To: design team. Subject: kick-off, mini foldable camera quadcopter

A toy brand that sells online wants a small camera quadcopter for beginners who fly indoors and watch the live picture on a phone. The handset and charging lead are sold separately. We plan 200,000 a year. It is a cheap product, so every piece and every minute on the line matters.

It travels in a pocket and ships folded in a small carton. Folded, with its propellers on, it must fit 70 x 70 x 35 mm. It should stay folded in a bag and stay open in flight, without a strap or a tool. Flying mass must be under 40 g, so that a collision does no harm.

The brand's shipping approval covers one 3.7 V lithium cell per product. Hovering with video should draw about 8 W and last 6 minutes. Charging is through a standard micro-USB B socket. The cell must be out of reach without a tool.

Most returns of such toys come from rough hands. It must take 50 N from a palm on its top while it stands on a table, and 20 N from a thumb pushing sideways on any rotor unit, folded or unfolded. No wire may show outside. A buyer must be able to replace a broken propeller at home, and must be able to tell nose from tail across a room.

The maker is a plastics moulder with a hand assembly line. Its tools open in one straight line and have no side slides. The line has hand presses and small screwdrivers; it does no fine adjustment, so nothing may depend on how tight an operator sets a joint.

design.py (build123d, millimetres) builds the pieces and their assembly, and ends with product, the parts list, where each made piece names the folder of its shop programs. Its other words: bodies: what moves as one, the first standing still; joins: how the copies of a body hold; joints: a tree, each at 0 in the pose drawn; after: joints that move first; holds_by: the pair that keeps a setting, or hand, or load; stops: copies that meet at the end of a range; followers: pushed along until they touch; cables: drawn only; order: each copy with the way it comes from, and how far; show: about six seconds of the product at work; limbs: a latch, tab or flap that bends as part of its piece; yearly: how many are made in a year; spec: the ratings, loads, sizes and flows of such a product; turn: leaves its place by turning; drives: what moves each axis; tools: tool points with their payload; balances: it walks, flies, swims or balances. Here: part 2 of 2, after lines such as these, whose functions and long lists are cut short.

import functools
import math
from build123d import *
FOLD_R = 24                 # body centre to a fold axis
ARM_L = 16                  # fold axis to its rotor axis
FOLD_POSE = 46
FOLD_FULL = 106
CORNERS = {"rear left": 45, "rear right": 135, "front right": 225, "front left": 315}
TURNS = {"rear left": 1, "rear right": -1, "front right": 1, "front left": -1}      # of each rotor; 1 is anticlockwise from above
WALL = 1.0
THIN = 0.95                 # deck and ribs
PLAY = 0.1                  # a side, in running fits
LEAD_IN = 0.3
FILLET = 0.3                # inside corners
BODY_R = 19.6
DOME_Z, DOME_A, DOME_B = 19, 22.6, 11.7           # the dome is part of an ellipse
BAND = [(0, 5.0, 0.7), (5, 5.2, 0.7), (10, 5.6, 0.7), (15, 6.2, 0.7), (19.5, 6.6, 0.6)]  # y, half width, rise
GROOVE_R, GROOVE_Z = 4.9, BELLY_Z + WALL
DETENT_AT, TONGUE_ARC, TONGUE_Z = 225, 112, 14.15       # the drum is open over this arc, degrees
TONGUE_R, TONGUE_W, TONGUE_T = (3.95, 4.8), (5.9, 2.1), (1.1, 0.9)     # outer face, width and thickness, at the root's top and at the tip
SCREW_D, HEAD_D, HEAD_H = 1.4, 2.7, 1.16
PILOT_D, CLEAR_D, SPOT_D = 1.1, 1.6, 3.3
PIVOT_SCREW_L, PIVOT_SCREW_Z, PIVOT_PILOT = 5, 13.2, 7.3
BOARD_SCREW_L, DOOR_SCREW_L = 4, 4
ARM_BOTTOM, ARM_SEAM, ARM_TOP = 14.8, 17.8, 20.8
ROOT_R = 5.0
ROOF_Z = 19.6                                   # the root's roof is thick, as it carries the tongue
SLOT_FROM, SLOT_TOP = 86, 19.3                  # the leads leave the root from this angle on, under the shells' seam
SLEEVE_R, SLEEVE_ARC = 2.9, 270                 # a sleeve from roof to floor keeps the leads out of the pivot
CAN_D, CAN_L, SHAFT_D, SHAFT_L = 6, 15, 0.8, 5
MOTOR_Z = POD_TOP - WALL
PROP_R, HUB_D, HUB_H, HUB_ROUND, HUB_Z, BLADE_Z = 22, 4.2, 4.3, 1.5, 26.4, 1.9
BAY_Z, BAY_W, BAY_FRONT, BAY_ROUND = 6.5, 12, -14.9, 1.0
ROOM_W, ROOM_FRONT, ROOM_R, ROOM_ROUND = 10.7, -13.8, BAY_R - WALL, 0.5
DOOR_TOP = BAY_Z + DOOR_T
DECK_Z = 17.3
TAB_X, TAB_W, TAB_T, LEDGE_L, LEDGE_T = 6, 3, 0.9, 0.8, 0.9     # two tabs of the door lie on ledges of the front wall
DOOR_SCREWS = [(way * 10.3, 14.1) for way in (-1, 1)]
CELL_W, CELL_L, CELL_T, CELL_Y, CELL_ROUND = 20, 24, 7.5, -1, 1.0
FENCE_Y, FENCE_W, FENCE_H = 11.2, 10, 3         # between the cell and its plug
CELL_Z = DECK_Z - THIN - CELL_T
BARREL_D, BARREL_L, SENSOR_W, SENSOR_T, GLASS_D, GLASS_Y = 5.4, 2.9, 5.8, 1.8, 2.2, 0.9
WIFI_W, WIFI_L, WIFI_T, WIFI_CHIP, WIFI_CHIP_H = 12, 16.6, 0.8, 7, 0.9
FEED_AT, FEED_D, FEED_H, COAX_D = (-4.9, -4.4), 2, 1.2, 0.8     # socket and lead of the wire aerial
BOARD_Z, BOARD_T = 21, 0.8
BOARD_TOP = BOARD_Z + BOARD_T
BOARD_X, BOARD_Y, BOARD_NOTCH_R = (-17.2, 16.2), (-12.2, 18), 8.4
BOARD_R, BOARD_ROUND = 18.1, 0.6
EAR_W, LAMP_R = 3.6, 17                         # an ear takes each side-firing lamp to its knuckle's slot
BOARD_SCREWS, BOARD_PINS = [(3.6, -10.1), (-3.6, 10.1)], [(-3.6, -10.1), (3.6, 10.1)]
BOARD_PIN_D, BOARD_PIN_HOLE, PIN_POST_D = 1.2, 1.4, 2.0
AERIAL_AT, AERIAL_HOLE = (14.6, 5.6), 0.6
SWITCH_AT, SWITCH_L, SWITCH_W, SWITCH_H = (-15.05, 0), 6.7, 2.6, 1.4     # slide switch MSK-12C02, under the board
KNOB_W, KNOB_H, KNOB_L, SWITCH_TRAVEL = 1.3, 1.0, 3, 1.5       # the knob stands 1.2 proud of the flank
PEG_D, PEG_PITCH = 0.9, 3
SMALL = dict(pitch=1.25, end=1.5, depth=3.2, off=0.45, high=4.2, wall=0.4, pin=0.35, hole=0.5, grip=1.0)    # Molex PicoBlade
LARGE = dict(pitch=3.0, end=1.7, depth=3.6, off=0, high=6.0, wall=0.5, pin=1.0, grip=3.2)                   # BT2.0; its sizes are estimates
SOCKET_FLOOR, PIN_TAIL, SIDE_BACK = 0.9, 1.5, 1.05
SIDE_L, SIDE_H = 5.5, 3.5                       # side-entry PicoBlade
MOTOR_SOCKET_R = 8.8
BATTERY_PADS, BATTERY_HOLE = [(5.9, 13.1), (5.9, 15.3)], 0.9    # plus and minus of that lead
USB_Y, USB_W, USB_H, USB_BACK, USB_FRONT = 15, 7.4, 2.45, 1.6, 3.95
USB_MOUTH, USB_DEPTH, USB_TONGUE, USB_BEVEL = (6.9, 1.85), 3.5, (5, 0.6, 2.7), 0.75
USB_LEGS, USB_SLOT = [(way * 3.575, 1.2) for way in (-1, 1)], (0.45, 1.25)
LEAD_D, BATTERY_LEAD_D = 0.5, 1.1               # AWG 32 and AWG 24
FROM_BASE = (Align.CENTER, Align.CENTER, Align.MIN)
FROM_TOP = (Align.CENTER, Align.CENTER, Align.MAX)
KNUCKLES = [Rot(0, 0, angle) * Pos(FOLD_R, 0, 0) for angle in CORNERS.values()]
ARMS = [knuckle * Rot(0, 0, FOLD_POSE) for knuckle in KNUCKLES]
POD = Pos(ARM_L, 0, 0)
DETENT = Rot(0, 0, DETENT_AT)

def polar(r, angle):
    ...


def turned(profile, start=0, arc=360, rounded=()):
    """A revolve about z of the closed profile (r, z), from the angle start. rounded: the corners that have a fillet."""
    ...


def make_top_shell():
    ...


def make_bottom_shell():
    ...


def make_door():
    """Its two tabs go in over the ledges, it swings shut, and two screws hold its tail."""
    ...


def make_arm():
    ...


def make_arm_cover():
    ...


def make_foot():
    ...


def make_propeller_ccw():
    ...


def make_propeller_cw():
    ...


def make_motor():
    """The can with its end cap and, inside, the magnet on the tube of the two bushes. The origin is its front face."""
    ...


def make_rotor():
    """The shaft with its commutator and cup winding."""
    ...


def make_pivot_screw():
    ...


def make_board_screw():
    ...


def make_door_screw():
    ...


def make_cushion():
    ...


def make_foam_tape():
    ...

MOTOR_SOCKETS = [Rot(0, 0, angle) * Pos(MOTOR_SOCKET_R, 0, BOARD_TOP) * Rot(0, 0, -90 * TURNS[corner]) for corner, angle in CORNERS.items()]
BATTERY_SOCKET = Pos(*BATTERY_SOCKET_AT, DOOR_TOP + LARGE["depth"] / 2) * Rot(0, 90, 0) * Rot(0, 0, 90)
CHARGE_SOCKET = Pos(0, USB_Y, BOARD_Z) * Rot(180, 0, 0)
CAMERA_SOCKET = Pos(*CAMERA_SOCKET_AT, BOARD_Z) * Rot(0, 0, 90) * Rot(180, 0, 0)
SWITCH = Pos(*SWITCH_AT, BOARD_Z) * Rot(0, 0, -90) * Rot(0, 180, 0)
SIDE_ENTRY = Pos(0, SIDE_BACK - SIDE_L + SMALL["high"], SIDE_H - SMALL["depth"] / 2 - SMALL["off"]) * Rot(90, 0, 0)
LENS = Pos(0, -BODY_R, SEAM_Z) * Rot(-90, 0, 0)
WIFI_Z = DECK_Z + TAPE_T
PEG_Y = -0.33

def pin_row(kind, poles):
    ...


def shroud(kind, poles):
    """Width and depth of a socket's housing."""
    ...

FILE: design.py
def make_flight_board():
    plated = [(place, SMALL, 2) for place in MOTOR_SOCKETS] + [(CAMERA_SOCKET, SMALL, 3)]
    on_board = lambda place, at: tuple((place * Pos(*at)).position)[:2]
    with BuildPart() as board:
        with BuildSketch() as outline:
            with Locations((sum(BOARD_X) / 2, sum(BOARD_Y) / 2)):
                Rectangle(BOARD_X[1] - BOARD_X[0], BOARD_Y[1] - BOARD_Y[0])
            with PolarLocations(FOLD_R, 4, 45):
                Circle(BOARD_NOTCH_R, mode=Mode.SUBTRACT)
            with PolarLocations(BOARD_R, 4, 45):
                Rectangle(BOARD_R, EAR_W)
            Circle(BOARD_R, mode=Mode.INTERSECT)
            fillet(outline.vertices().filter_by(lambda v: min((Vector(v) - k.position).length for k in KNUCKLES) < BOARD_NOTCH_R + PLAY), BOARD_ROUND)
            with Locations(*BOARD_SCREWS):
                Circle(CLEAR_D / 2, mode=Mode.SUBTRACT)
            with Locations(*BOARD_PINS):
                Circle(BOARD_PIN_HOLE / 2, mode=Mode.SUBTRACT)
            with Locations(*[on_board(SWITCH, (way * PEG_PITCH / 2, PEG_Y)) for way in (-1, 1)]):
                Circle(PEG_D / 2, mode=Mode.SUBTRACT)
            with Locations(AERIAL_AT):
                Circle(AERIAL_HOLE / 2, mode=Mode.SUBTRACT)
            with Locations(*BATTERY_PADS):
                Circle(BATTERY_HOLE / 2, mode=Mode.SUBTRACT)
            with Locations(*[(x, USB_Y + y) for x, y in USB_LEGS]):
                SlotOverall(USB_SLOT[1], USB_SLOT[0], rotation=90, mode=Mode.SUBTRACT)
            for place, kind, poles in plated:
                with Locations(*[on_board(place, at) for at in pin_row(kind, poles)]):
                    Circle(kind["hole"] / 2, mode=Mode.SUBTRACT)
        extrude(amount=BOARD_T)
    return board.part


def housing(kind, poles):
    """A keyed socket with its mouth up; the origin is the middle of its pin row."""
    width, depth = shroud(kind, poles)
    with BuildPart() as socket:
        with Locations((0, kind["off"])):
            Box(width, depth, kind["high"], align=FROM_BASE)
        with BuildSketch(Plane.XY.offset(SOCKET_FLOOR)):
            with Locations((0, kind["off"])):
                Rectangle(width - 2 * kind["wall"], depth - 2 * kind["wall"])
            with Locations((0, kind["off"] + depth / 2)):
                Rectangle(kind["pitch"], 2 * kind["wall"])
        extrude(amount=kind["high"], mode=Mode.SUBTRACT)
        with Locations(Pos(0, 0, SOCKET_FLOOR)), Locations(*pin_row(kind, poles)):
            Cylinder(kind["pin"] / 2, kind["high"] / 2, align=FROM_BASE)
    return socket.part


def top_entry(kind, poles):
    with BuildPart() as socket:
        add(housing(kind, poles))
        with Locations(*pin_row(kind, poles)):
            Cylinder(kind["pin"] / 2, BOARD_T + PIN_TAIL, align=FROM_TOP)
    return socket.part


def side_entry(poles):
    """A PicoBlade socket with its mouth toward -y."""
    with BuildPart() as socket:
        with Locations(SIDE_ENTRY):
            add(housing(SMALL, poles))
        with Locations((0, SIDE_BACK, 0)):
            Box(shroud(SMALL, poles)[0], SIDE_L - SMALL["high"], SIDE_H, align=(Align.CENTER, Align.MAX, Align.MIN))
            Box(shroud(SMALL, poles)[0], SIDE_L, SIDE_H - SMALL["depth"], align=(Align.CENTER, Align.MAX, Align.MIN))
        with Locations(*pin_row(SMALL, poles)):
            Cylinder(SMALL["pin"] / 2, BOARD_T + PIN_TAIL, align=FROM_TOP)
    return socket.part


def plug(kind, poles):
    """In the frame of its socket; the rib on its back is the key."""
    width, depth = shroud(kind, poles)
    with BuildPart() as body:
        with BuildSketch(Plane.XY.offset(SOCKET_FLOOR)):
            with Locations((0, kind["off"])):
                Rectangle(width - 2 * kind["wall"], depth - 2 * kind["wall"])
            with Locations((0, kind["off"] + depth / 2 - kind["wall"])):
                Rectangle(kind["pitch"] - PLAY, 2 * kind["wall"])
        extrude(amount=kind["high"] - SOCKET_FLOOR)
        with Locations((0, kind["off"], kind["high"])):
            Box(width - kind["wall"], depth - 2 * kind["wall"], kind["grip"], align=FROM_BASE)
        with Locations(Pos(0, 0, SOCKET_FLOOR)), Locations(*pin_row(kind, poles)):
            Cylinder(kind["pin"] / 2, kind["high"] / 2 + LEAD_IN, align=FROM_BASE, mode=Mode.SUBTRACT)
    return body.part


def make_motor_socket():
    return top_entry(SMALL, 2)


def make_battery_socket():
    return housing(LARGE, 2)


def make_charge_socket():
    """Micro-USB B, with its mouth toward -y."""
    (wide, high), (tongue_w, tongue_t, tongue_l) = USB_MOUTH, USB_TONGUE
    with BuildPart() as socket:
        with Locations((0, USB_BACK, 0)):
            Box(USB_W, USB_BACK + USB_FRONT, USB_H, align=(Align.CENTER, Align.MAX, Align.MIN))
        with BuildSketch(Plane.XZ.offset(USB_FRONT)) as mouth:
            with Locations((0, USB_H / 2)):
                Rectangle(wide, high)
            chamfer(mouth.vertices().group_by(Axis.Y)[0], USB_BEVEL)
        extrude(amount=-USB_DEPTH, mode=Mode.SUBTRACT)
        with Locations((0, USB_DEPTH - USB_FRONT, USB_H / 2)):
            Box(tongue_w, tongue_l, tongue_t, align=(Align.CENTER, Align.MAX, Align.MIN))
        with Locations(*[(x, -y) for x, y in USB_LEGS]):
            Box(USB_W - 2 * USB_LEGS[1][0], USB_SLOT[1] - USB_SLOT[0], BOARD_T, align=FROM_TOP)
    return socket.part


def make_camera_socket():
    return side_entry(3)


def make_motor_plug():
    return plug(SMALL, 2)


def make_battery_plug():
    return plug(LARGE, 2)


def make_camera_plug():
    return plug(SMALL, 3)


SWITCH_Y, CARRIER_L, CARRIER_W = -0.3, 2.6, 1.8


def make_switch():
    """The knob points to -y."""
    with BuildPart() as switch:
        with Locations((0, SWITCH_Y)):
            Box(SWITCH_L, SWITCH_W, SWITCH_H, align=FROM_BASE)
        with Locations((0, SWITCH_Y, SWITCH_H / 2)):
            Box(CARRIER_L + SWITCH_TRAVEL, CARRIER_W + PLAY, KNOB_H + PLAY, mode=Mode.SUBTRACT)
            Box(KNOB_W + SWITCH_TRAVEL + 2 * PLAY, SWITCH_W, KNOB_H + PLAY, align=(Align.CENTER, Align.MAX, Align.CENTER), mode=Mode.SUBTRACT)
        with Locations(*[(k * SWITCH_TRAVEL, SWITCH_Y + SWITCH_W / 2) for k in (-1.5, 0.5, 1.5)]):
            Box(0.4, WALL, 0.15, align=(Align.CENTER, Align.MIN, Align.MIN))
        with Locations((0, PEG_Y)), GridLocations(PEG_PITCH, 0, 2, 1):
            Cylinder(PEG_D / 2 - PLAY / 2, BOARD_T - LEAD_IN, align=FROM_TOP)
    return switch.part


def make_slider():
    with BuildPart() as slider:
        with Locations((0, SWITCH_Y, SWITCH_H / 2)):
            Box(CARRIER_L, CARRIER_W, KNOB_H)
            Box(KNOB_W, SWITCH_W / 2 + KNOB_L, KNOB_H, align=(Align.CENTER, Align.MAX, Align.CENTER))
    return slider.part


def make_battery():
    with BuildPart() as cell:
        Box(CELL_W, CELL_L, CELL_T, align=FROM_BASE)
        fillet(cell.edges(), CELL_ROUND)
    return cell.part


def make_wifi_module():
    with BuildPart() as module:
        with BuildSketch():
            RectangleRounded(WIFI_W, WIFI_L, WALL / 2)
        extrude(amount=WIFI_T)
        with Locations((0, 0, WIFI_T)):
            Box(WIFI_CHIP, WIFI_CHIP, WIFI_CHIP_H, align=FROM_BASE)             # video and radio chip
            with Locations((0, 1.5 - WIFI_L / 2)):
                Box(WIFI_CHIP, 2.4, WIFI_CHIP_H, align=FROM_BASE)               # socket of the flexible strip
            with Locations((-2, 6)):
                Box(3, 2, WIFI_CHIP_H - 0.3, align=FROM_BASE)                   # memory
            with Locations((1.6, 6)):
                Box(2, 1.6, WIFI_CHIP_H - 0.4, align=FROM_BASE)                 # crystal
            with Locations(FEED_AT):
                Cylinder(FEED_D / 2, FEED_H, align=FROM_BASE)                   # plugged socket of the aerial
    return module.part


def make_camera_head():
    """It looks along -z from the origin."""
    with BuildPart() as head:
        add(turned([(BARREL_D / 2 - LEAD_IN, 0), (BARREL_D / 2, LEAD_IN), (BARREL_D / 2, BARREL_L), (0, BARREL_L), (0, GLASS_Y + WALL / 2),
                    (GLASS_D / 2 + LEAD_IN, GLASS_Y + WALL / 2), (GLASS_D / 2 + LEAD_IN, GLASS_Y), (GLASS_D / 2, GLASS_Y), (1.6, LEAD_IN), (BARREL_D / 2 - 0.6, LEAD_IN), (BARREL_D / 2 - 0.5, 0)]))
        with Locations((0, 0, BARREL_L)):
            Box(SENSOR_W, SENSOR_W, SENSOR_T, align=FROM_BASE)
    return head.part


def make_lens():
    with BuildPart() as lens:
        with BuildSketch(Plane.XZ):
            with BuildLine():
                RadiusArc((0, GLASS_Y - LEAD_IN), (GLASS_D / 2, GLASS_Y), -GLASS_D)
                Polyline((GLASS_D / 2, GLASS_Y), (GLASS_D / 2 + LEAD_IN, GLASS_Y), (GLASS_D / 2 + LEAD_IN, GLASS_Y + WALL / 2), (0, GLASS_Y + WALL / 2), (0, GLASS_Y - LEAD_IN))
            make_face()
        revolve(axis=Axis.Z)
    return lens.part


# ---------------------------------------------------------------- Leads
def waypoint(body, place, at, way):
    return [body, list((place * Pos(*at)).position), list((Rot(*place.orientation) * Pos(*way)).position)]


def body_cable(d, finish, way):
    return {"d": d, "finish": finish, "through": [waypoint("body", Pos(), *p) for p in way]}


def motor_lead(corner, pole, finish):
    """From the end cap, under the motor, up the duct, along the arm, round the pivot's sleeve, up beside the board's ear, and in a loop of slack to the plug."""
    k = list(CORNERS).index(corner)
    side, cap, rise = pole * (LEAD_D + PLAY) / 2, MOTOR_Z - CAN_L, ARM_L - CAN_D / 2 - 0.8
    level, plug_top = (ARM_SEAM + SLOT_TOP) / 2 + side, BOARD_TOP + SMALL["high"] + SMALL["grip"]
    pin, lap, bend = pole * SMALL["pitch"] / 2, SLEEVE_R + LEAD_D, 3.2 * LEAD_D
    in_arm = [((ARM_L, pin, cap), (0, 0, -1)), (((ARM_L + rise) / 2, side, cap - 1.9), (-1, 0, 0)), ((rise, side, cap + 0.2), (0, 0, 1)),
              ((rise, side, ARM_BOTTOM + 0.3), (0, 0, 1)), ((rise - 2.1, 0.6 + side, ARM_SEAM - 0.7), (-1, 0.3, 0.25)),
              ((5, 1.1 + side / 2, level), (-1, 0.1, 0)), ((*polar(lap, 42), level), (*polar(1, 132), 0)), ((*polar(lap, 80), level), (*polar(1, 170), 0))]
    in_body = [((FOLD_R - 5.3, -1.35, level), (-0.8, -0.6, 0)), ((17 + side, side - 2.75, BOARD_Z), (0, 0, 1)),
               ((14.8 + side, side - 3.6, BOARD_TOP + 2.4 + side), (-1, -0.2, 0.35)), ((MOTOR_SOCKET_R - bend, -4.2 - side, plug_top + side), (-1, 0, 0.35)),
               ((MOTOR_SOCKET_R - 2 * bend - 0.7 - pin, pin / 4 - 2.1, plug_top + 1), (0, 1, 0.3)), ((MOTOR_SOCKET_R - bend, pin, plug_top + bend), (1, 0, 0)),
               ((MOTOR_SOCKET_R, pin, plug_top), (0, 0, -1))]
    return {"d": LEAD_D, "finish": finish,
            "through": [waypoint(f"{corner} arm", ARMS[k], *p) for p in in_arm] + [waypoint("body", Rot(0, 0, CORNERS[corner]), *p) for p in in_body]}


def socket_lead(pole, finish):
    """From the flight board down through the deck, across the bay and back into the battery socket: it lets socket and plug hang out of the bay."""
    (x, y), end, bend = BATTERY_PADS[pole], (BATTERY_SOCKET * Pos(*pin_row(LARGE, 2)[pole])).position, 3.1 * BATTERY_LEAD_D
    return body_cable(BATTERY_LEAD_D, finish, [
        ((x, y, BOARD_Z), (0, 0, -1)), ((x - bend, y, BOARD_Z - bend - PLAY), (-1, 0, -0.1)), ((end.X, y, end.Z + 2 * bend), (-1, 0, 0)),
        ((end.X - bend, (y + end.Y) / 2, end.Z + bend), (0, 0, -1)), (tuple(end), (1, 0, 0))])


def cell_lead(pole, finish):
    """From the battery plug in a loop to the cell's rear edge, under the fence."""
    start, bend = (BATTERY_SOCKET * Pos(*pin_row(LARGE, 2)[pole], LARGE["high"] + LARGE["grip"])).position, 3.05 * BATTERY_LEAD_D
    lane, low = 13 + 1.8 * pole, DECK_Z - THIN - FENCE_H - BATTERY_LEAD_D
    return body_cable(BATTERY_LEAD_D, finish, [
        (tuple(start), (1, 0, 0)), ((start.X + bend, (start.Y + lane) / 2, start.Z + bend), (0, (lane - start.Y) / 4, 1)), ((start.X, lane, start.Z + 2 * bend), (-1, 0, 0)),
        ((0.6 - pole, lane, low + 1.8), (-1, 0, -0.9)), ((-3.2 - 2.2 * pole, CELL_Y + CELL_L / 2, low), (-0.6, -0.8, 0))])


def video_aerial():
    """A thin coaxial lead out from under the flight board; its last 31 mm are the bare quarter wave, along the crown of the dome."""
    (x, y), low, crown = FEED_AT, WIFI_Z + WIFI_T + FEED_H / 2, DOME_Z + DOME_B - WALL - PLAY
    lane, bend = x - 0.5, 3.2 * COAX_D
    return body_cable(COAX_D, "black plastic", [
        ((x, y - FEED_D / 2, low), (0, -1, 0)), ((lane, BOARD_Y[0] + 1.2, low), (0, -1, 0)), ((lane, BOARD_Y[0] + 1.2 - bend, low + bend), (0, 0, 1)),
        ((-3, -12.5, crown - 3.5), (0.6, 0.5, 0.6)), ((0, -6.5, crown - 0.6), (0.1, 1, 0.2)), ((0, 0, crown), (0, 1, 0)), ((0, 14, crown - 2.6), (0, 1, -0.4))])


def control_aerial():
    """A quarter wave of wire across the craft, at right angles to the video aerial."""
    (x, y), high = AERIAL_AT, BOARD_TOP + 3.7
    return body_cable(LEAD_D, "copper", [((x, y, BOARD_TOP), (0, 0, 1)), ((x - 1.4, y - 3, high), (-0.5, -0.8, 0.1)), ((x - 6, 0, high), (-1, 0, 0)), ((x - 25, 0, high), (-1, 0, 0))])


def camera_lead(pole, finish):
    """In a loop over the Wi-Fi module, long enough to plug in while the flight board is held beside the shell."""
    start = (CAMERA_SOCKET * SIDE_ENTRY * Pos(pole * SMALL["pitch"], 0, SMALL["high"] + SMALL["grip"])).position
    lane, bend, turn = (LEAD_D + PLAY) * start.Y / SMALL["pitch"], 2.5, -1.5
    over, x = WIFI_Z + WIFI_T + WIFI_CHIP_H + LEAD_D / 2 + PLAY, WIFI_W / 2 - 1.3
    way = [(tuple(start), (-1, 0, 0)), ((WIFI_CHIP / 2 + LEAD_D, lane, over), (-1, 0, 0)), ((turn, lane, over), (-1, 0, 0)),
           ((turn - bend + lane, bend, over), (0, 1, 0)), ((turn, 2 * bend - lane, over), (1, 0, 0)), ((x - bend, 2 * bend - lane, over), (1, 0, 0)),
           ((x + lane, WIFI_L / 2 - 0.6, WIFI_Z + WIFI_T + LEAD_D / 2), (0, 1, -0.4))]
    return body_cable(LEAD_D, finish, way)


# Clockwise motors have a red plus lead and a blue one, anticlockwise motors a white plus lead and a black one. Plus is pin 1 of every plug.
LEAD_COLOURS = {-1: ("red plastic", "blue plastic"), 1: ("white plastic", "black plastic")}
PROPELLERS = {"rear left": "White propeller CCW-1", "rear right": "White propeller CW-1", "front right": "Blue propeller CCW-1", "front left": "Blue propeller CW-1"}
PROP_POSE = {"rear left": 0, "rear right": 3, "front right": -3, "front left": -1}

if __name__ == "__main__":
    arm, cover, foot, motor, rotor = make_arm(), make_arm_cover(), make_foot(), make_motor(), make_rotor()
    ccw, cw, pivot_screw, board_screw = make_propeller_ccw(), make_propeller_cw(), make_pivot_screw(), make_board_screw()
    motor_socket, motor_plug, door_screw = make_motor_socket(), make_motor_plug(), make_door_screw()
    hubs = {corner: place * POD * Pos(0, 0, HUB_Z) * Rot(0, 0, PROP_POSE[corner]) for corner, place in zip(CORNERS, ARMS)}
    assembly = Compound(children=[
        Location() * make_bottom_shell(),  # Bottom shell-1
        Location() * make_top_shell(),  # Top shell-1
        Location() * make_door(),  # Battery door-1
        *[place * arm for place in ARMS],  # Arm
        *[place * cover for place in ARMS],  # Arm cover
        *[place * POD * foot for place in ARMS],  # Foot
        *[place * POD * Pos(0, 0, MOTOR_Z) * motor for place in ARMS],  # Motor
        *[place * POD * Pos(0, 0, MOTOR_Z) * rotor for place in ARMS],  # Motor rotor
        hubs["rear left"] * ccw,  # White propeller CCW-1
        hubs["rear right"] * cw,  # White propeller CW-1
        hubs["front right"] * ccw,  # Blue propeller CCW-1
        hubs["front left"] * cw,  # Blue propeller CW-1
        *[place * Pos(0, 0, PIVOT_SCREW_Z) * Rot(180, 0, 0) * pivot_screw for place in KNUCKLES],  # Pivot screw
        Pos(0, 0, BOARD_Z) * make_flight_board(),  # Flight board-1
        *[Pos(*at, BOARD_TOP) * board_screw for at in BOARD_SCREWS],  # Board screw
        *[Pos(*at, BAY_Z) * Rot(180, 0, 0) * door_screw for at in DOOR_SCREWS],  # Door screw
        *[place * motor_socket for place in MOTOR_SOCKETS],  # Motor socket
        *[place * motor_plug for place in MOTOR_SOCKETS],  # Motor plug
        BATTERY_SOCKET * make_battery_socket(),  # Battery socket-1
        BATTERY_SOCKET * make_battery_plug(),  # Battery plug-1
        CHARGE_SOCKET * make_charge_socket(),  # Charging socket-1
        CAMERA_SOCKET * make_camera_socket(),  # Camera socket-1
        CAMERA_SOCKET * SIDE_ENTRY * make_camera_plug(),  # Camera plug-1
        SWITCH * make_switch(),  # Power switch-1
        SWITCH * Pos(SWITCH_TRAVEL / 2, 0, 0) * make_slider(),  # Switch slider-1
        Pos(0, CELL_Y, CELL_Z) * make_battery(),  # Battery-1
        Pos(0, CELL_Y, DOOR_TOP) * make_cushion(),  # Battery cushion-1
        Pos(0, 0, DECK_Z) * make_foam_tape(),  # Foam tape-1
        Pos(0, 0, WIFI_Z) * make_wifi_module(),  # Wi-Fi module-1
        LENS * make_camera_head(),  # Camera head-1
        LENS * make_lens(),  # Lens-1
    ])

NUMBERED = list(enumerate(CORNERS, 1))
WHITE, BLUE = "#e4e5e6 plastic", "#2bb0f5 plastic"
MOTOR = "coreless brushed motor 0615, 3.7 V 3.7 W, 6 x 15 mm, shaft 0.8 mm"
CAMERA = "camera head 0.3 megapixel, 2.8 V 0.1 W, with lens and flexible strip"
SLIDE_SWITCH = "slide switch MSK-12C02 with 3 mm knob, 12 V 0.05 A"
UP, DOWN = [0, 0, 1], [0, 0, -1]
OPEN, FOLDED = -FOLD_POSE, FOLD_FULL - FOLD_POSE
TONGUE_HINGE = DETENT * Pos(TONGUE_R[0] - TONGUE_T[0] / 2, 0, ROOF_Z - FILLET)

product = {
    "name": "Folding camera quadcopter",
    "yearly": 200000,
    "pieces": {
        "Bottom shell": {"folder": "bottom_shell", "material": "ABS", "finish": WHITE},
        "Top shell": {"folder": "top_shell", "material": "ABS", "finish": WHITE},
        "Battery door": {"folder": "door", "material": "ABS", "finish": WHITE},
        "Arm": {"folder": "arm", "material": "ABS", "finish": WHITE},
        "Arm cover": {"folder": "arm_cover", "material": "ABS", "finish": WHITE},
        "Foot": {"folder": "foot", "material": "TPE", "finish": "black rubber"},
        "White propeller CCW": {"folder": "propeller_ccw", "material": "PP", "finish": WHITE},
        "White propeller CW": {"folder": "propeller_cw", "material": "PP", "finish": WHITE},
        "Blue propeller CCW": {"folder": "propeller_ccw", "material": "PP", "finish": BLUE},
        "Blue propeller CW": {"folder": "propeller_cw", "material": "PP", "finish": BLUE},
        "Flight board": {"folder": "flight_board", "material": "FR4", "finish": "green plastic"},
        "Battery cushion": {"folder": "cushion", "material": "foam", "finish": "black foam"},
        "Foam tape": {"folder": "foam_tape", "material": "foam", "finish": "white foam"},
        "Motor": {"bought": MOTOR, "material": "steel", "finish": "nickel", "grams": 1.5},
        "Motor rotor": {"bought": MOTOR, "material": "steel", "finish": "steel", "grams": 0.3},
        "Pivot screw": {"bought": f"TAPPING {SCREW_D}x{PIVOT_SCREW_L}"},
        "Board screw": {"bought": f"TAPPING {SCREW_D}x{BOARD_SCREW_L}"},
        "Door screw": {"bought": f"TAPPING {SCREW_D}x{DOOR_SCREW_L}"},
        "Motor socket": {"bought": "Molex PicoBlade 53047-0210 socket, 2 poles, 1 A", "material": "PA6", "finish": "#efe8d4 plastic", "grams": 0.06},
        "Motor plug": {"bought": "Molex PicoBlade 51021-0200 plug, 2 poles, 1 A", "material": "PA6", "finish": "white plastic", "grams": 0.04},
        "Battery socket": {"bought": "BT2.0 battery socket on AWG 24 leads, 2 poles, 9 A", "material": "PA6", "finish": "#efe8d4 plastic", "grams": 0.2},
        "Battery plug": {"bought": "BT2.0 battery plug, 2 poles, 9 A", "material": "PA6", "finish": "white plastic", "grams": 0.15},
        "Charging socket": {"bought": "micro-USB B socket GCT USB3076-30-A, 1.8 A, 10000 matings", "material": "steel", "finish": "nickel", "grams": 0.2},
        "Camera socket": {"bought": "Molex PicoBlade 53048-0310 socket, 3 poles, 1 A", "material": "PA6", "finish": "#efe8d4 plastic", "grams": 0.1},
        "Camera plug": {"bought": "Molex PicoBlade 51021-0300 plug, 3 poles, 1 A", "material": "PA6", "finish": "white plastic", "grams": 0.05},
        "Power switch": {"bought": SLIDE_SWITCH, "material": "steel", "finish": "nickel", "grams": 0.08},
        "Switch slider": {"bought": SLIDE_SWITCH, "material": "PA6", "finish": "black plastic", "grams": 0.01},
        "Battery": {"bought": "lithium polymer battery 7.5 x 20 x 24 mm, 3.7 V 220 mAh 25C, with a protection circuit that has its own thermistor", "finish": "aluminium", "grams": 6.5},
        "Wi-Fi module": {"bought": "Wi-Fi video module 802.11g, 3.7 V 0.7 W, with wire aerial on a coaxial lead", "material": "FR4", "finish": "#1d4e89 plastic", "grams": 1.0},
        "Camera head": {"bought": CAMERA, "material": "PC", "finish": "black plastic", "grams": 0.35},
        "Lens": {"bought": CAMERA, "material": "glass", "finish": "#1c2330 plastic", "grams": 0.01},
    },
    "bodies": {
        "body": ["Bottom shell-1"],
        **{f"{corner} arm": [f"Arm-{n}", f"Arm cover-{n}", f"Foot-{n}", f"Motor-{n}"] for n, corner in NUMBERED},
        **{f"{corner} rotor": [f"Motor rotor-{n}", PROPELLERS[corner]] for n, corner in NUMBERED},
        "slider": ["Switch slider-1"],
    },
    "joins": [
        *[[f"Motor-{n}", f"Arm-{n}", "press"] for n, _ in NUMBERED],
        *[[f"Arm cover-{n}", f"Arm-{n}", "snap"] for n, _ in NUMBERED],
        *[[f"Foot-{n}", f"Arm cover-{n}", "press"] for n, _ in NUMBERED],
        *[[PROPELLERS[corner], f"Motor rotor-{n}", "press"] for n, corner in NUMBERED],
        *[[f"Motor socket-{n}", "Flight board-1", "solder"] for n, _ in NUMBERED],
        *[[copy, "Flight board-1", "solder"] for copy in ("Charging socket-1", "Camera socket-1", "Power switch-1")],
        # The plugs hold by the friction of their contacts and pull out by hand
        *[[f"Motor plug-{n}", f"Motor socket-{n}", "press"] for n, _ in NUMBERED],
        ["Battery plug-1", "Battery socket-1", "press"],
        ["Camera plug-1", "Camera socket-1", "press"],
        ["Camera head-1", "Bottom shell-1", "glue"],
        # The foam pads are self-adhesive
        ["Foam tape-1", "Bottom shell-1", "glue"],
        ["Wi-Fi module-1", "Foam tape-1", "glue"],
        ["Battery cushion-1", "Battery door-1", "glue"],
    ],
    "joints": [
        *[{"name": f"{corner} fold", "type": "hinge", "on": "body", "moves": f"{corner} arm", "at": list((KNUCKLES[n - 1] * Pos(0, 0, ARM_SEAM)).position),
           "axis": UP, "range": [OPEN, FOLDED], "holds_by": [f"{corner} detent", "Bottom shell-1"]} for n, corner in NUMBERED],
        # The pilot opens the arms first; a blade that meets the dome stalls its motor, and the flight board cuts all four
        *[{"name": f"{corner} propeller", "type": "hinge", "on": f"{corner} arm", "moves": f"{corner} rotor",
           "at": list((ARMS[n - 1] * POD * Pos(0, 0, MOTOR_Z)).position), "axis": UP, "after": {f"{corner} fold": OPEN}} for n, corner in NUMBERED],
        {"name": "power", "type": "slide", "on": "body", "moves": "slider", "at": [*SWITCH_AT, BOARD_Z - SWITCH_H / 2], "axis": [0, -1, 0],
         "range": [0, SWITCH_TRAVEL], "holds_by": ["Switch slider-1", "Power switch-1"]},
    ],
    "stops": [
        *[{"joint": f"{corner} fold", "at": end, "between": [f"Arm cover-{n}", "Bottom shell-1"]} for n, corner in NUMBERED for end in (OPEN, FOLDED)],
        *[{"joint": "power", "at": end, "between": ["Switch slider-1", "Power switch-1"]} for end in (0, SWITCH_TRAVEL)],
    ],
    "limbs": [{"name": f"{corner} detent", "of": f"Arm-{n}", "box": [[-ROOT_R, -ROOT_R, GROOVE_Z], [-LEAD_IN, -LEAD_IN, TONGUE_HINGE.position.Z]],
               "at": list((ARMS[n - 1] * TONGUE_HINGE).position), "axis": [*polar(1, CORNERS[corner] + FOLD_POSE + DETENT_AT + 90), 0], "range": [0, 5.6]} for n, corner in NUMBERED],
    "followers": [{"joint": f"{corner} detent", "between": [f"{corner} detent", "Bottom shell-1"], "toward": -1} for corner in CORNERS],
    # 0.9 mN m an ampere: hover at 0.5 A and 22,000 rpm, full throttle at 1 A and 30,000 rpm
    "drives": [{"joint": f"{corner} propeller", "by": [f"Motor-{n}", f"Motor rotor-{n}"], "rated": 0.0004, "peak": 0.00085, "speed": 180000, "brake": False}
               for n, corner in NUMBERED],
    "tools": [{"on": "Camera head-1", "at": list(LENS.position), "payload_kg": 0}],
    "balances": True,

    # VUSB  5 V, 0.21 A: the USB lead, in the charging socket J2; the charger U5 feeds VBAT from it.
    # VBAT  3.7 V, 2.2 A in hover, 4.3 A at most: the battery, through its plug, the socket and two AWG 24 leads to J1.
    # VM    3.7 V, 4.3 A at most: VBAT through Q5, whose gate the power switch works; off cuts the motors and all else.
    # +3V0  3.0 V, 40 mA: from VM by U4, for the controller U1, the gyro and accelerometer U2 (I2C) and the radio U3 (SPI, wire aerial).
    # Motors: 0.5 A in hover, 1 A at full throttle, between VM and Q1 to Q4 (5.7 A), with flyback diodes; each has two leads to its plug in J3 to J6.
    #   All four sockets have VM on pin 1 and the switched return on pin 2; the motor, not its socket, sets the way it turns.
    #   A blocked winding (0.87 ohm) would take 4.2 A. U1 reads a shunt under each of Q1 to Q4 in every pulse, shortens the pulses to keep
    #   the motor at 1 A, and stops all four if one stays at that limit on short pulses for 0.2 s.
    # Wi-Fi module: 0.2 A from VM, with ground and a serial line, by three leads to J7; it feeds the camera head through the flexible strip.
    # Lamps: 5 mA each from VM, switched by U1: blue at the nose, red at the tail. The status lamp, 4 mA from VBAT, is lit by U5 while it charges, by U1 when the cell is low.
    "cables": [
        *[motor_lead(corner, pole, finish) for corner in CORNERS for pole, finish in zip((TURNS[corner], -TURNS[corner]), LEAD_COLOURS[TURNS[corner]])],
        *[lead(pole, finish) for lead in (socket_lead, cell_lead) for pole, finish in enumerate(("red plastic", "black plastic"))],
        camera_lead(-1, "red plastic"), camera_lead(0, "black plastic"), camera_lead(1, "yellow plastic"),
        {"d": 0.15, "finish": "#c8801e plastic", "through": [["body", [0, BARREL_L + SENSOR_T - BODY_R, WIFI_Z + WIFI_T], [0, 1, 0]],
                                                            ["body", [0, 0.3 - WIFI_L / 2, WIFI_Z + WIFI_T + WIFI_CHIP_H / 2], [0, 1, 0]]]},
        video_aerial(), control_aerial(),
    ],
    "order": [
        *[step for n, corner in NUMBERED for step in (
            {"group": f"{corner} cup", "steps": [{"put": [f"Arm cover-{n}"]}, {"put": [f"Foot-{n}"], "from": DOWN, "travel": 5}]},
            {"group": f"{corner} arm", "steps": [{"put": [f"Arm-{n}"]}, {"put": [f"Motor-{n}", f"Motor rotor-{n}"], "from": DOWN, "travel": 15},
                                                 {"put": [f"@{corner} cup"], "from": DOWN, "travel": 14}]})],
        {"group": "board", "steps": [
            {"put": ["Flight board-1"]},
            {"put": ["Power switch-1", "Switch slider-1"], "from": DOWN, "travel": 5},
            {"put": [f"Motor socket-{n}" for n, _ in NUMBERED], "from": UP, "travel": 5},
            {"put": ["Charging socket-1", "Camera socket-1"], "from": DOWN, "travel": 5},
            {"put": ["Camera plug-1"], "from": [-1, 0, 0], "travel": 5}]},
        {"group": "door", "steps": [{"put": ["Battery door-1"]}, {"put": ["Battery cushion-1"], "from": UP, "travel": 15}]},
        {"put": ["Bottom shell-1"]},
        {"put": ["Foam tape-1"], "from": UP, "travel": 10},
        {"put": ["Wi-Fi module-1"], "from": UP, "travel": 10},
        {"put": ["Camera head-1", "Lens-1"], "from": UP, "travel": 10},
        {"put": ["@board"], "from": UP, "travel": 15},
        {"put": ["Board screw-1", "Board screw-2"], "from": UP, "travel": 10},
        *[{"put": [f"@{corner} arm"], "from": UP, "travel": 25} for corner in CORNERS],
        {"put": [f"Motor plug-{n}" for n, _ in NUMBERED], "from": UP, "travel": 6},
        {"put": ["Top shell-1"], "from": UP, "travel": 20},
        {"put": [f"Pivot screw-{n}" for n, _ in NUMBERED], "from": DOWN, "travel": 10},
        # Plug and socket are joined outside the bay, and go in behind the cell
        {"group": "battery plugs", "steps": [{"put": ["Battery socket-1"]}, {"put": ["Battery plug-1"], "from": [1, 0, 0], "travel": 8}]},
        {"put": ["@battery plugs"], "from": DOWN, "travel": 10},
        {"put": ["Battery-1"], "from": DOWN, "travel": 12},
        {"put": ["@door"], "turn": {"at": [0, ROOM_FRONT + LEDGE_L, BAY_Z + LEDGE_T], "axis": [1, 0, 0], "angle": -12}, "path": [[0, 3, -0.7], [0, 0, -10]]},
        {"put": ["Door screw-1", "Door screw-2"], "from": DOWN, "travel": 8},
        {"put": list(PROPELLERS.values()), "from": UP, "travel": 8},
    ],
    "show": [
        {"move": {f"{corner} fold": OPEN for corner in CORNERS}, "seconds": 1},
        {"move": {"power": SWITCH_TRAVEL}, "seconds": 0.3},
        {"light": True, "seconds": 0.2},
        {"move": {f"{corner} propeller": 1800 * TURNS[corner] for corner in CORNERS}, "seconds": 3, "steady": True},
        {"move": {"power": 0}, "seconds": 0.3},
        {"move": {f"{corner} fold": FOLDED for corner in CORNERS}, "seconds": 1.5},
    ],
    "spec": {"grams": 30, "size": [None, None, 30], "volts": 3.7, "watts": 8, "run_hours": 0.1,
             "loads": [{"on": "Top shell-1", "newtons": 50, "way": DOWN, "at": [0, 0, DOME_Z + DOME_B + BAND[0][2]]},       # a hand on the dome
                       *[{"joint": f"{corner} fold", "newtons": 20} for corner in CORNERS]]},                           # a thumb on a pod
}
